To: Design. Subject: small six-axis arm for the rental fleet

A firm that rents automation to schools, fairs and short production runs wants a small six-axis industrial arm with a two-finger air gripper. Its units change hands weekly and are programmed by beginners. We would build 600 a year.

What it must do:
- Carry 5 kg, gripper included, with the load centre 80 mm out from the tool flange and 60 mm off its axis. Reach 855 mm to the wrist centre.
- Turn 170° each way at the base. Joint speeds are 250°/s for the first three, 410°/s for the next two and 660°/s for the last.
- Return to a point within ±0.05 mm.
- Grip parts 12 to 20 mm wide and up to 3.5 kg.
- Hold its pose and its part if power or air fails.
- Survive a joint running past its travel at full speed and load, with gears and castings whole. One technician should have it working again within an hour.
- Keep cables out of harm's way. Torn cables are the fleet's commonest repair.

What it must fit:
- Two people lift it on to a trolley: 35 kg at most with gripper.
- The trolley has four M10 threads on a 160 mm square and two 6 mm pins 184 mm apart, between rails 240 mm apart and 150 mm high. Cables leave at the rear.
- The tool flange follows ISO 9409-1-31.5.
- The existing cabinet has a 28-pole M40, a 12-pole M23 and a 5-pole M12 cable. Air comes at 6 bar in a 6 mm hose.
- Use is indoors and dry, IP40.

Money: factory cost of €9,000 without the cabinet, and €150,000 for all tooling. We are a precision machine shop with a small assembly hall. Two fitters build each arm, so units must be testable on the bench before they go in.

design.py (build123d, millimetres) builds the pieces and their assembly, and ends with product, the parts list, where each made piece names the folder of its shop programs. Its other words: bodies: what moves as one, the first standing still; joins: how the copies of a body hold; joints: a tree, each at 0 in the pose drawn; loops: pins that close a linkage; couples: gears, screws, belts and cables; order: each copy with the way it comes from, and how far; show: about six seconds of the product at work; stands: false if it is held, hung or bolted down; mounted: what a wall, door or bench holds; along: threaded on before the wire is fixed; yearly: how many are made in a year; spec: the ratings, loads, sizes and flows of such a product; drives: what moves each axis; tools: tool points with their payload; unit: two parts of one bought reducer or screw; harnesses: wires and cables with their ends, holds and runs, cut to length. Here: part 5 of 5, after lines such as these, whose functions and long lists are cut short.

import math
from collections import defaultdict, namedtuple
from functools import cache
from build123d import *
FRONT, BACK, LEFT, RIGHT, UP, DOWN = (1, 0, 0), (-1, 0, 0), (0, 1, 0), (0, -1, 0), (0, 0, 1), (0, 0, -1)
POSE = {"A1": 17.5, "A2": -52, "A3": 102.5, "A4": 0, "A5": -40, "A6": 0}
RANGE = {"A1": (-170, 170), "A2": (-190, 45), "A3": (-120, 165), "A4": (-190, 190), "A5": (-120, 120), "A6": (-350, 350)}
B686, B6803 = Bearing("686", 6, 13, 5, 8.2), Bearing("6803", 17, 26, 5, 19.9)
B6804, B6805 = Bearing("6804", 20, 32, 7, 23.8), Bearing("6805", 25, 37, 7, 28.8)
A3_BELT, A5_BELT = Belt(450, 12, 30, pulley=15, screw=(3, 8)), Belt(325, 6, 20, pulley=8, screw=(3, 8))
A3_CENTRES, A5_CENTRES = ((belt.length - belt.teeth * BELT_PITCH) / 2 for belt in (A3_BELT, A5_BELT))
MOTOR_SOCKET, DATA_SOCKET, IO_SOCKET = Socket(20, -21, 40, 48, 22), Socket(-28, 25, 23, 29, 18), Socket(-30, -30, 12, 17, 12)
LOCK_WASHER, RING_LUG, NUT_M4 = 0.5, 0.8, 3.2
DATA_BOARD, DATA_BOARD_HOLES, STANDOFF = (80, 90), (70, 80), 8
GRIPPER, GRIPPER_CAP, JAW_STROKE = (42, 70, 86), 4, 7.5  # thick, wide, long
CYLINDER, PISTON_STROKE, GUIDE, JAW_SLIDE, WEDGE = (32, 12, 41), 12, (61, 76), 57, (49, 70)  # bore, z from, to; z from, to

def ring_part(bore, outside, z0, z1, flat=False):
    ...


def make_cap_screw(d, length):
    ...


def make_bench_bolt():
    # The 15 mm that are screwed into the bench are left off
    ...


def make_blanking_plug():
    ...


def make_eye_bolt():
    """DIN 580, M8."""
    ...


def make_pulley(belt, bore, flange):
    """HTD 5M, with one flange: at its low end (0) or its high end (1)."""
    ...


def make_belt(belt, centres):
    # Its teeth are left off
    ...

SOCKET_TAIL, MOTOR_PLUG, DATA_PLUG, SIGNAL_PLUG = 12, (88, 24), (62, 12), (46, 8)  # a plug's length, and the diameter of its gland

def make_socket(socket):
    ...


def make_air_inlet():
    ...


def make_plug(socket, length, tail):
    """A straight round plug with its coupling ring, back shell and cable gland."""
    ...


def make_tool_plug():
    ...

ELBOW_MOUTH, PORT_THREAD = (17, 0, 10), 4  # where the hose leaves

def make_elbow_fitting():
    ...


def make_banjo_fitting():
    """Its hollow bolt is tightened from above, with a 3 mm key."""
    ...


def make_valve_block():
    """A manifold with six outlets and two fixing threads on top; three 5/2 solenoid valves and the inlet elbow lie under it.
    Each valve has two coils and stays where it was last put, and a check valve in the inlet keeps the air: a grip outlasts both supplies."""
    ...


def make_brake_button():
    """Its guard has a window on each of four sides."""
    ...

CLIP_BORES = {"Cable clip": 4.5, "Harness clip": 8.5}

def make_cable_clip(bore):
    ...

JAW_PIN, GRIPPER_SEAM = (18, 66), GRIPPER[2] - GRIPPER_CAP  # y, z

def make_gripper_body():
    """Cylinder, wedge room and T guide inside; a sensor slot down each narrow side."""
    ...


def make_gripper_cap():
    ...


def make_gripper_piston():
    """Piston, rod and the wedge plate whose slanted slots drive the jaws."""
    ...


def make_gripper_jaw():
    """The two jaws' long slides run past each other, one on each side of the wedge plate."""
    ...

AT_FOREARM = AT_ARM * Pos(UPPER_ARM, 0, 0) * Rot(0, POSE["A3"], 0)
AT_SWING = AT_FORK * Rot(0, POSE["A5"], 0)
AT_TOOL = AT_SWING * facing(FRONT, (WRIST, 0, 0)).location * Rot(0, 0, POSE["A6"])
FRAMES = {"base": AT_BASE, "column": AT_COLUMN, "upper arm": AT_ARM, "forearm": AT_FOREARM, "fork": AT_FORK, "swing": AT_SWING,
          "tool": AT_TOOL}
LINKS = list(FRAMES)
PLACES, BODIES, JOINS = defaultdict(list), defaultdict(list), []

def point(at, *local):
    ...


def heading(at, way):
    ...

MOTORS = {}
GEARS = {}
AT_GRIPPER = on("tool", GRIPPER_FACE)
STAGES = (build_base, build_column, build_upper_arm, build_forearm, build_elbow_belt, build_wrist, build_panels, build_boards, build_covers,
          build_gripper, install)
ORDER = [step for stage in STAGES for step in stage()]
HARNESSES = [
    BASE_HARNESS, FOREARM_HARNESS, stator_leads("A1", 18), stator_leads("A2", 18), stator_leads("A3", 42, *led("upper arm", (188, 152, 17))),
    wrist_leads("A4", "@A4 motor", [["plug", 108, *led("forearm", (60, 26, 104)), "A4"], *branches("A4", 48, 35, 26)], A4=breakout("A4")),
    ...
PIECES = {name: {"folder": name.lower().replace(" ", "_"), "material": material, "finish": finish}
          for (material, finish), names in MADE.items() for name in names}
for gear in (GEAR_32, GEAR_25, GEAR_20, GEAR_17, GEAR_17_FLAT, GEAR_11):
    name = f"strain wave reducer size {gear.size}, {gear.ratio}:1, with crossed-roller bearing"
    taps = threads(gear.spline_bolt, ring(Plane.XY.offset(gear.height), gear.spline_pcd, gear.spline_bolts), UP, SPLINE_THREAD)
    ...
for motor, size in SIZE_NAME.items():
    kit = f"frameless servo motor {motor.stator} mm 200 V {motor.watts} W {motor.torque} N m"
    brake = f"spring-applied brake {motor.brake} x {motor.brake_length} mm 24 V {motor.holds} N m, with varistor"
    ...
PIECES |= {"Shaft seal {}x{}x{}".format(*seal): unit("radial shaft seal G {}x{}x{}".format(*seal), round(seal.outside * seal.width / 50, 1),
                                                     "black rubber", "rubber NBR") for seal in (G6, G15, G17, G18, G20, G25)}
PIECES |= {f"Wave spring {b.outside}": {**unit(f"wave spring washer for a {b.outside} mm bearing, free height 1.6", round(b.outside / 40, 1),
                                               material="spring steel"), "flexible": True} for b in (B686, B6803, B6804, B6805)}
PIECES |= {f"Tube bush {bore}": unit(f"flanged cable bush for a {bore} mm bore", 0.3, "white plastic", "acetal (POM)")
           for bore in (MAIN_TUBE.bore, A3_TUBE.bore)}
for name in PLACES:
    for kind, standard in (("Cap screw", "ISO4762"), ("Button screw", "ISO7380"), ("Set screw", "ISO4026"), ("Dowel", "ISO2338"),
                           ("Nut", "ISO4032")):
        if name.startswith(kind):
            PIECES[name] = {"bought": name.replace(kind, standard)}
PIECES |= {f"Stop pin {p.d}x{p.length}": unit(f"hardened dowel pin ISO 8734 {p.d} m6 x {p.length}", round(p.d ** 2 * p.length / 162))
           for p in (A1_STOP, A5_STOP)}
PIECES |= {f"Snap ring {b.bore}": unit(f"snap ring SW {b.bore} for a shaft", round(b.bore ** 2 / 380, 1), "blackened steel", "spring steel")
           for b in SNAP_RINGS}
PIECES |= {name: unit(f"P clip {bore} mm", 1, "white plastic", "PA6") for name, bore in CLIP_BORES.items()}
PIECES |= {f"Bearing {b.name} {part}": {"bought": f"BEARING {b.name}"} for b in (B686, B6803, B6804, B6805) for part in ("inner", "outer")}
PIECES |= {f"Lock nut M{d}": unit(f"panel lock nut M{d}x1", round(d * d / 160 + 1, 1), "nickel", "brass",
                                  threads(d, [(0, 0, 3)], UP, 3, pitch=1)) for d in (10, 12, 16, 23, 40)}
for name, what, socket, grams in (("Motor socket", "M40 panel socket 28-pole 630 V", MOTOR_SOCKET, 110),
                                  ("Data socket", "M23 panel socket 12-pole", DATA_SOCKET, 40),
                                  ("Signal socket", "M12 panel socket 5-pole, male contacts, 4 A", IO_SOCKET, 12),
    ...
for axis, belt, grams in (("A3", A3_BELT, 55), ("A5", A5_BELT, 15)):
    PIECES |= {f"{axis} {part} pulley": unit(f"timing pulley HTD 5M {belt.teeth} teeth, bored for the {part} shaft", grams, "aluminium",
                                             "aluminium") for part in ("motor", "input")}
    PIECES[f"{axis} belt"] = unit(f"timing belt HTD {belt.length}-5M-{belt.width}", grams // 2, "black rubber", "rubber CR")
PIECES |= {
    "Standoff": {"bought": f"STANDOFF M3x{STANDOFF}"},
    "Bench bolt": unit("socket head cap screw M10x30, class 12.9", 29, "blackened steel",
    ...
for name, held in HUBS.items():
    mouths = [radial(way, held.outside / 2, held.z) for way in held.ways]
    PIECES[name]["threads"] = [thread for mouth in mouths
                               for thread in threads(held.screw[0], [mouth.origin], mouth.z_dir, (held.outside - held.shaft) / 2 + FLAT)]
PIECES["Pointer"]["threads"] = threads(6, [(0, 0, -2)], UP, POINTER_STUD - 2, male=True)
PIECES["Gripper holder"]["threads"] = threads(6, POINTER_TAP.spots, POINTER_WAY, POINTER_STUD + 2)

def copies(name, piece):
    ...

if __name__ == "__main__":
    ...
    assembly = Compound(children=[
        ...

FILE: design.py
        *copies("Motor socket", make_socket(MOTOR_SOCKET)),  # Motor socket
        *copies("Data socket", make_socket(DATA_SOCKET)),  # Data socket
        *copies("Signal socket", make_socket(IO_SOCKET)),  # Signal socket
        *copies("Tool socket", make_socket(IO_SOCKET)),  # Tool socket
        *copies("Air inlet", make_air_inlet()),  # Air inlet
        *copies("A3 motor pulley", make_pulley(A3_BELT, B6803.bore - 1, flange=0)),  # A3 motor pulley
        *copies("A3 input pulley", make_pulley(A3_BELT, B6804.bore - 1, flange=0)),  # A3 input pulley
        *copies("A3 belt", make_belt(A3_BELT, A3_CENTRES)),  # A3 belt
        *copies("A5 motor pulley", make_pulley(A5_BELT, B686.bore - 1, flange=0)),  # A5 motor pulley
        *copies("A5 input pulley", make_pulley(A5_BELT, B686.bore - 1, flange=1)),  # A5 input pulley
        *copies("A5 belt", make_belt(A5_BELT, A5_CENTRES)),  # A5 belt
        *copies("Standoff", ring_part(3, 4.2, 0, STANDOFF)),  # Standoff
        *copies("Bench bolt", make_bench_bolt()),  # Bench bolt
        *copies("Earth stud", make_cap_screw(4, 16)),  # Earth stud
        *copies("Toothed lock washer", ring_part(4.3, 8, 0, LOCK_WASHER)),  # Toothed lock washer
        *copies("Blanking plug", make_blanking_plug()),  # Blanking plug
        *copies("Eye bolt", make_eye_bolt()),  # Eye bolt
        *copies("Motor plug", make_plug(MOTOR_SOCKET, *MOTOR_PLUG)),  # Motor plug
        *copies("Data plug", make_plug(DATA_SOCKET, *DATA_PLUG)),  # Data plug
        *copies("Signal plug", make_plug(IO_SOCKET, *SIGNAL_PLUG)),  # Signal plug
        *copies("Tool plug", make_tool_plug()),  # Tool plug
        *copies("Brake button", make_brake_button()),  # Brake button
        *copies("Cable clip", make_cable_clip(CLIP_BORES["Cable clip"])),  # Cable clip
        *copies("Harness clip", make_cable_clip(CLIP_BORES["Harness clip"])),  # Harness clip
        *copies("Valve block", make_valve_block()),  # Valve block
        *copies("Blanking screw", make_cap_screw(5, PORT_THREAD)),  # Blanking screw
        *copies("Valve elbow", make_banjo_fitting()),  # Valve elbow
        *copies("Gripper elbow", make_elbow_fitting()),  # Gripper elbow
        *copies("Gripper body", make_gripper_body()),  # Gripper body
        *copies("Gripper cap", make_gripper_cap()),  # Gripper cap
        *copies("Gripper piston", make_gripper_piston()),  # Gripper piston
        *copies("Gripper jaw", make_gripper_jaw()),  # Gripper jaw
    ])


def hinge(name, fixed, moving, at, way):
    limits = {"range": [limit - POSE[name] for limit in RANGE[name]]} if name in RANGE else {}
    return {"name": name, "type": "hinge", "on": fixed, "moves": moving, "at": point(at, 0, 0, 0), "axis": heading(at, way), **limits}


def gripper_slide(name, moving, way, stroke=JAW_STROKE):
    return {"name": name, "type": "slide", "on": "tool", "moves": moving, "at": point(AT_GRIPPER, 0, 0, JAW_PIN[1]),
            "axis": heading(AT_GRIPPER, way), "range": [0, stroke]}


# At each axis: the gear's input turns so often for one turn; rated and peak N m; degrees a second.
RATINGS = {"A1": (101, 135, 217, 250), "A2": (121, 135, 217, 250), "A3": (-120, 62, 113, 250), "A4": (81, 35, 56, 410),
           "A5": (-100, 20, 37, 410), "A6": (51, 5.5, 8.3, 660)}
BENCH_BOLTS = [name for name in BODIES["base"] if name.startswith("Bench bolt")]
BELTED = {"A3": ("upper arm", AT_FOREARM), "A5": ("fork", AT_SWING)}

product = {
    "name": "Six-axis industrial arm, 5 kg, 855 mm",
    "yearly": 600,
    "pieces": PIECES,
    "bodies": dict(BODIES),
    "joins": JOINS,
    # The axes' ranges are the controller's limits; the hard stops lie just beyond them, but A4 and A6 have none yet.
    "joints": [
        *(hinge(axis, fixed, moving, FRAMES[moving], way)
          for axis, fixed, moving, way in zip(POSE, LINKS, LINKS[1:], (UP, LEFT, LEFT, FRONT, LEFT, UP))),
        *(hinge(f"{axis} rotor", m["body"], f"{axis} rotor", m["at"], UP) for axis, m in MOTORS.items()),
        *(hinge(f"{axis} input", body, f"{axis} input", at, LEFT) for axis, (body, at) in BELTED.items()),
        gripper_slide("grip", "piston", UP, PISTON_STROKE),
        gripper_slide("upper jaw", "upper jaw", RIGHT), gripper_slide("lower jaw", "lower jaw", LEFT),
    ],
    "loops": [{"type": "slot", "between": ["piston", jaw], "at": point(AT_GRIPPER, 0, s * JAW_PIN[0], JAW_PIN[1]),
               "axis": heading(AT_GRIPPER, FRONT), "along": heading(AT_GRIPPER, (0, s * JAW_STROKE, PISTON_STROKE))}
              for jaw, s in (("upper jaw", 1), ("lower jaw", -1))],
    "couples": [
        *({"follows": f"{axis} input" if axis in BELTED else f"{axis} rotor", "drive": axis, "ratio": rating[0], "between": GEARS[axis],
           "unit": True} for axis, rating in RATINGS.items()),
        *({"follows": f"{axis} rotor", "drive": f"{axis} input", "between": [f"{axis} motor pulley-1", f"{axis} input pulley-1"],
           "belt": f"{axis} belt-1"} for axis in BELTED),
    ],
    "drives": [
        *({"joint": axis, "by": [MOTORS[axis]["stator"], MOTORS[axis]["rotor"]], "rated": rated, "peak": peak, "speed": speed,
           "brake": True} for axis, (_, rated, peak, speed) in RATINGS.items()),
        {"joint": "grip", "by": ["Gripper body-1", "Gripper piston-1"], "rated": 435, "peak": 480, "speed": 100},
    ],

    # The rated load centre lies 80 out from the flange and 60 off its axis. The 5 kg may also be this gripper with 3.9 kg
    # between its pads, 398 from A5: level, that asks 18 N m of A5, whose drive gives 20 and whose brake holds 32.
    "tools": [{"on": "Tool flange-1", "at": point(AT_TOOL, 0, 60, 80), "payload_kg": 5}],
    "harnesses": HARNESSES,
    "order": ORDER,
    "show": [
        {"move": {"A1": -50, "A2": -12, "A3": -22, "A5": 113, "A6": 45}, "seconds": 1.2},
        {"move": {"A2": -3, "A3": -10, "A5": 92}, "seconds": 0.6},
        {"move": {"grip": PISTON_STROKE}, "seconds": 0.4},
        {"move": {"A1": 10, "A2": -40, "A3": -20, "A4": 90, "A5": 85, "A6": 135}, "seconds": 1.2},
        {"move": {"A1": 75, "A2": 8, "A3": -32, "A4": 0, "A5": 103, "A6": -45}, "seconds": 1.2},
        {"move": {"grip": 0}, "seconds": 0.4},
        {"move": {axis: 0 for axis in POSE}, "seconds": 1.3},
    ],
    "stands": False,
    "mounted": ["Base-1", *BENCH_BOLTS],
    "spec": {
        "grams": 30200,
        "ip": 40,
        "mates": [["Tool flange-1", "PCD 31.5"], ["Base-1", "holes 160"]],
        # From each gripper hose to its side of the piston; the ways inside the bought valves are left out
        "flows": [{"of": "air", "bar": 6, "in": point(at, ELBOW_MOUTH[0] - 1, 0, ELBOW_MOUTH[2]), "out": point(AT_GRIPPER, 8, 0, z),
                   "bore": 1.5}
                  for at, z in zip(PLACES["Gripper elbow"], (CYLINDER[1] + 2, CYLINDER[2] - 2))],
    },
}
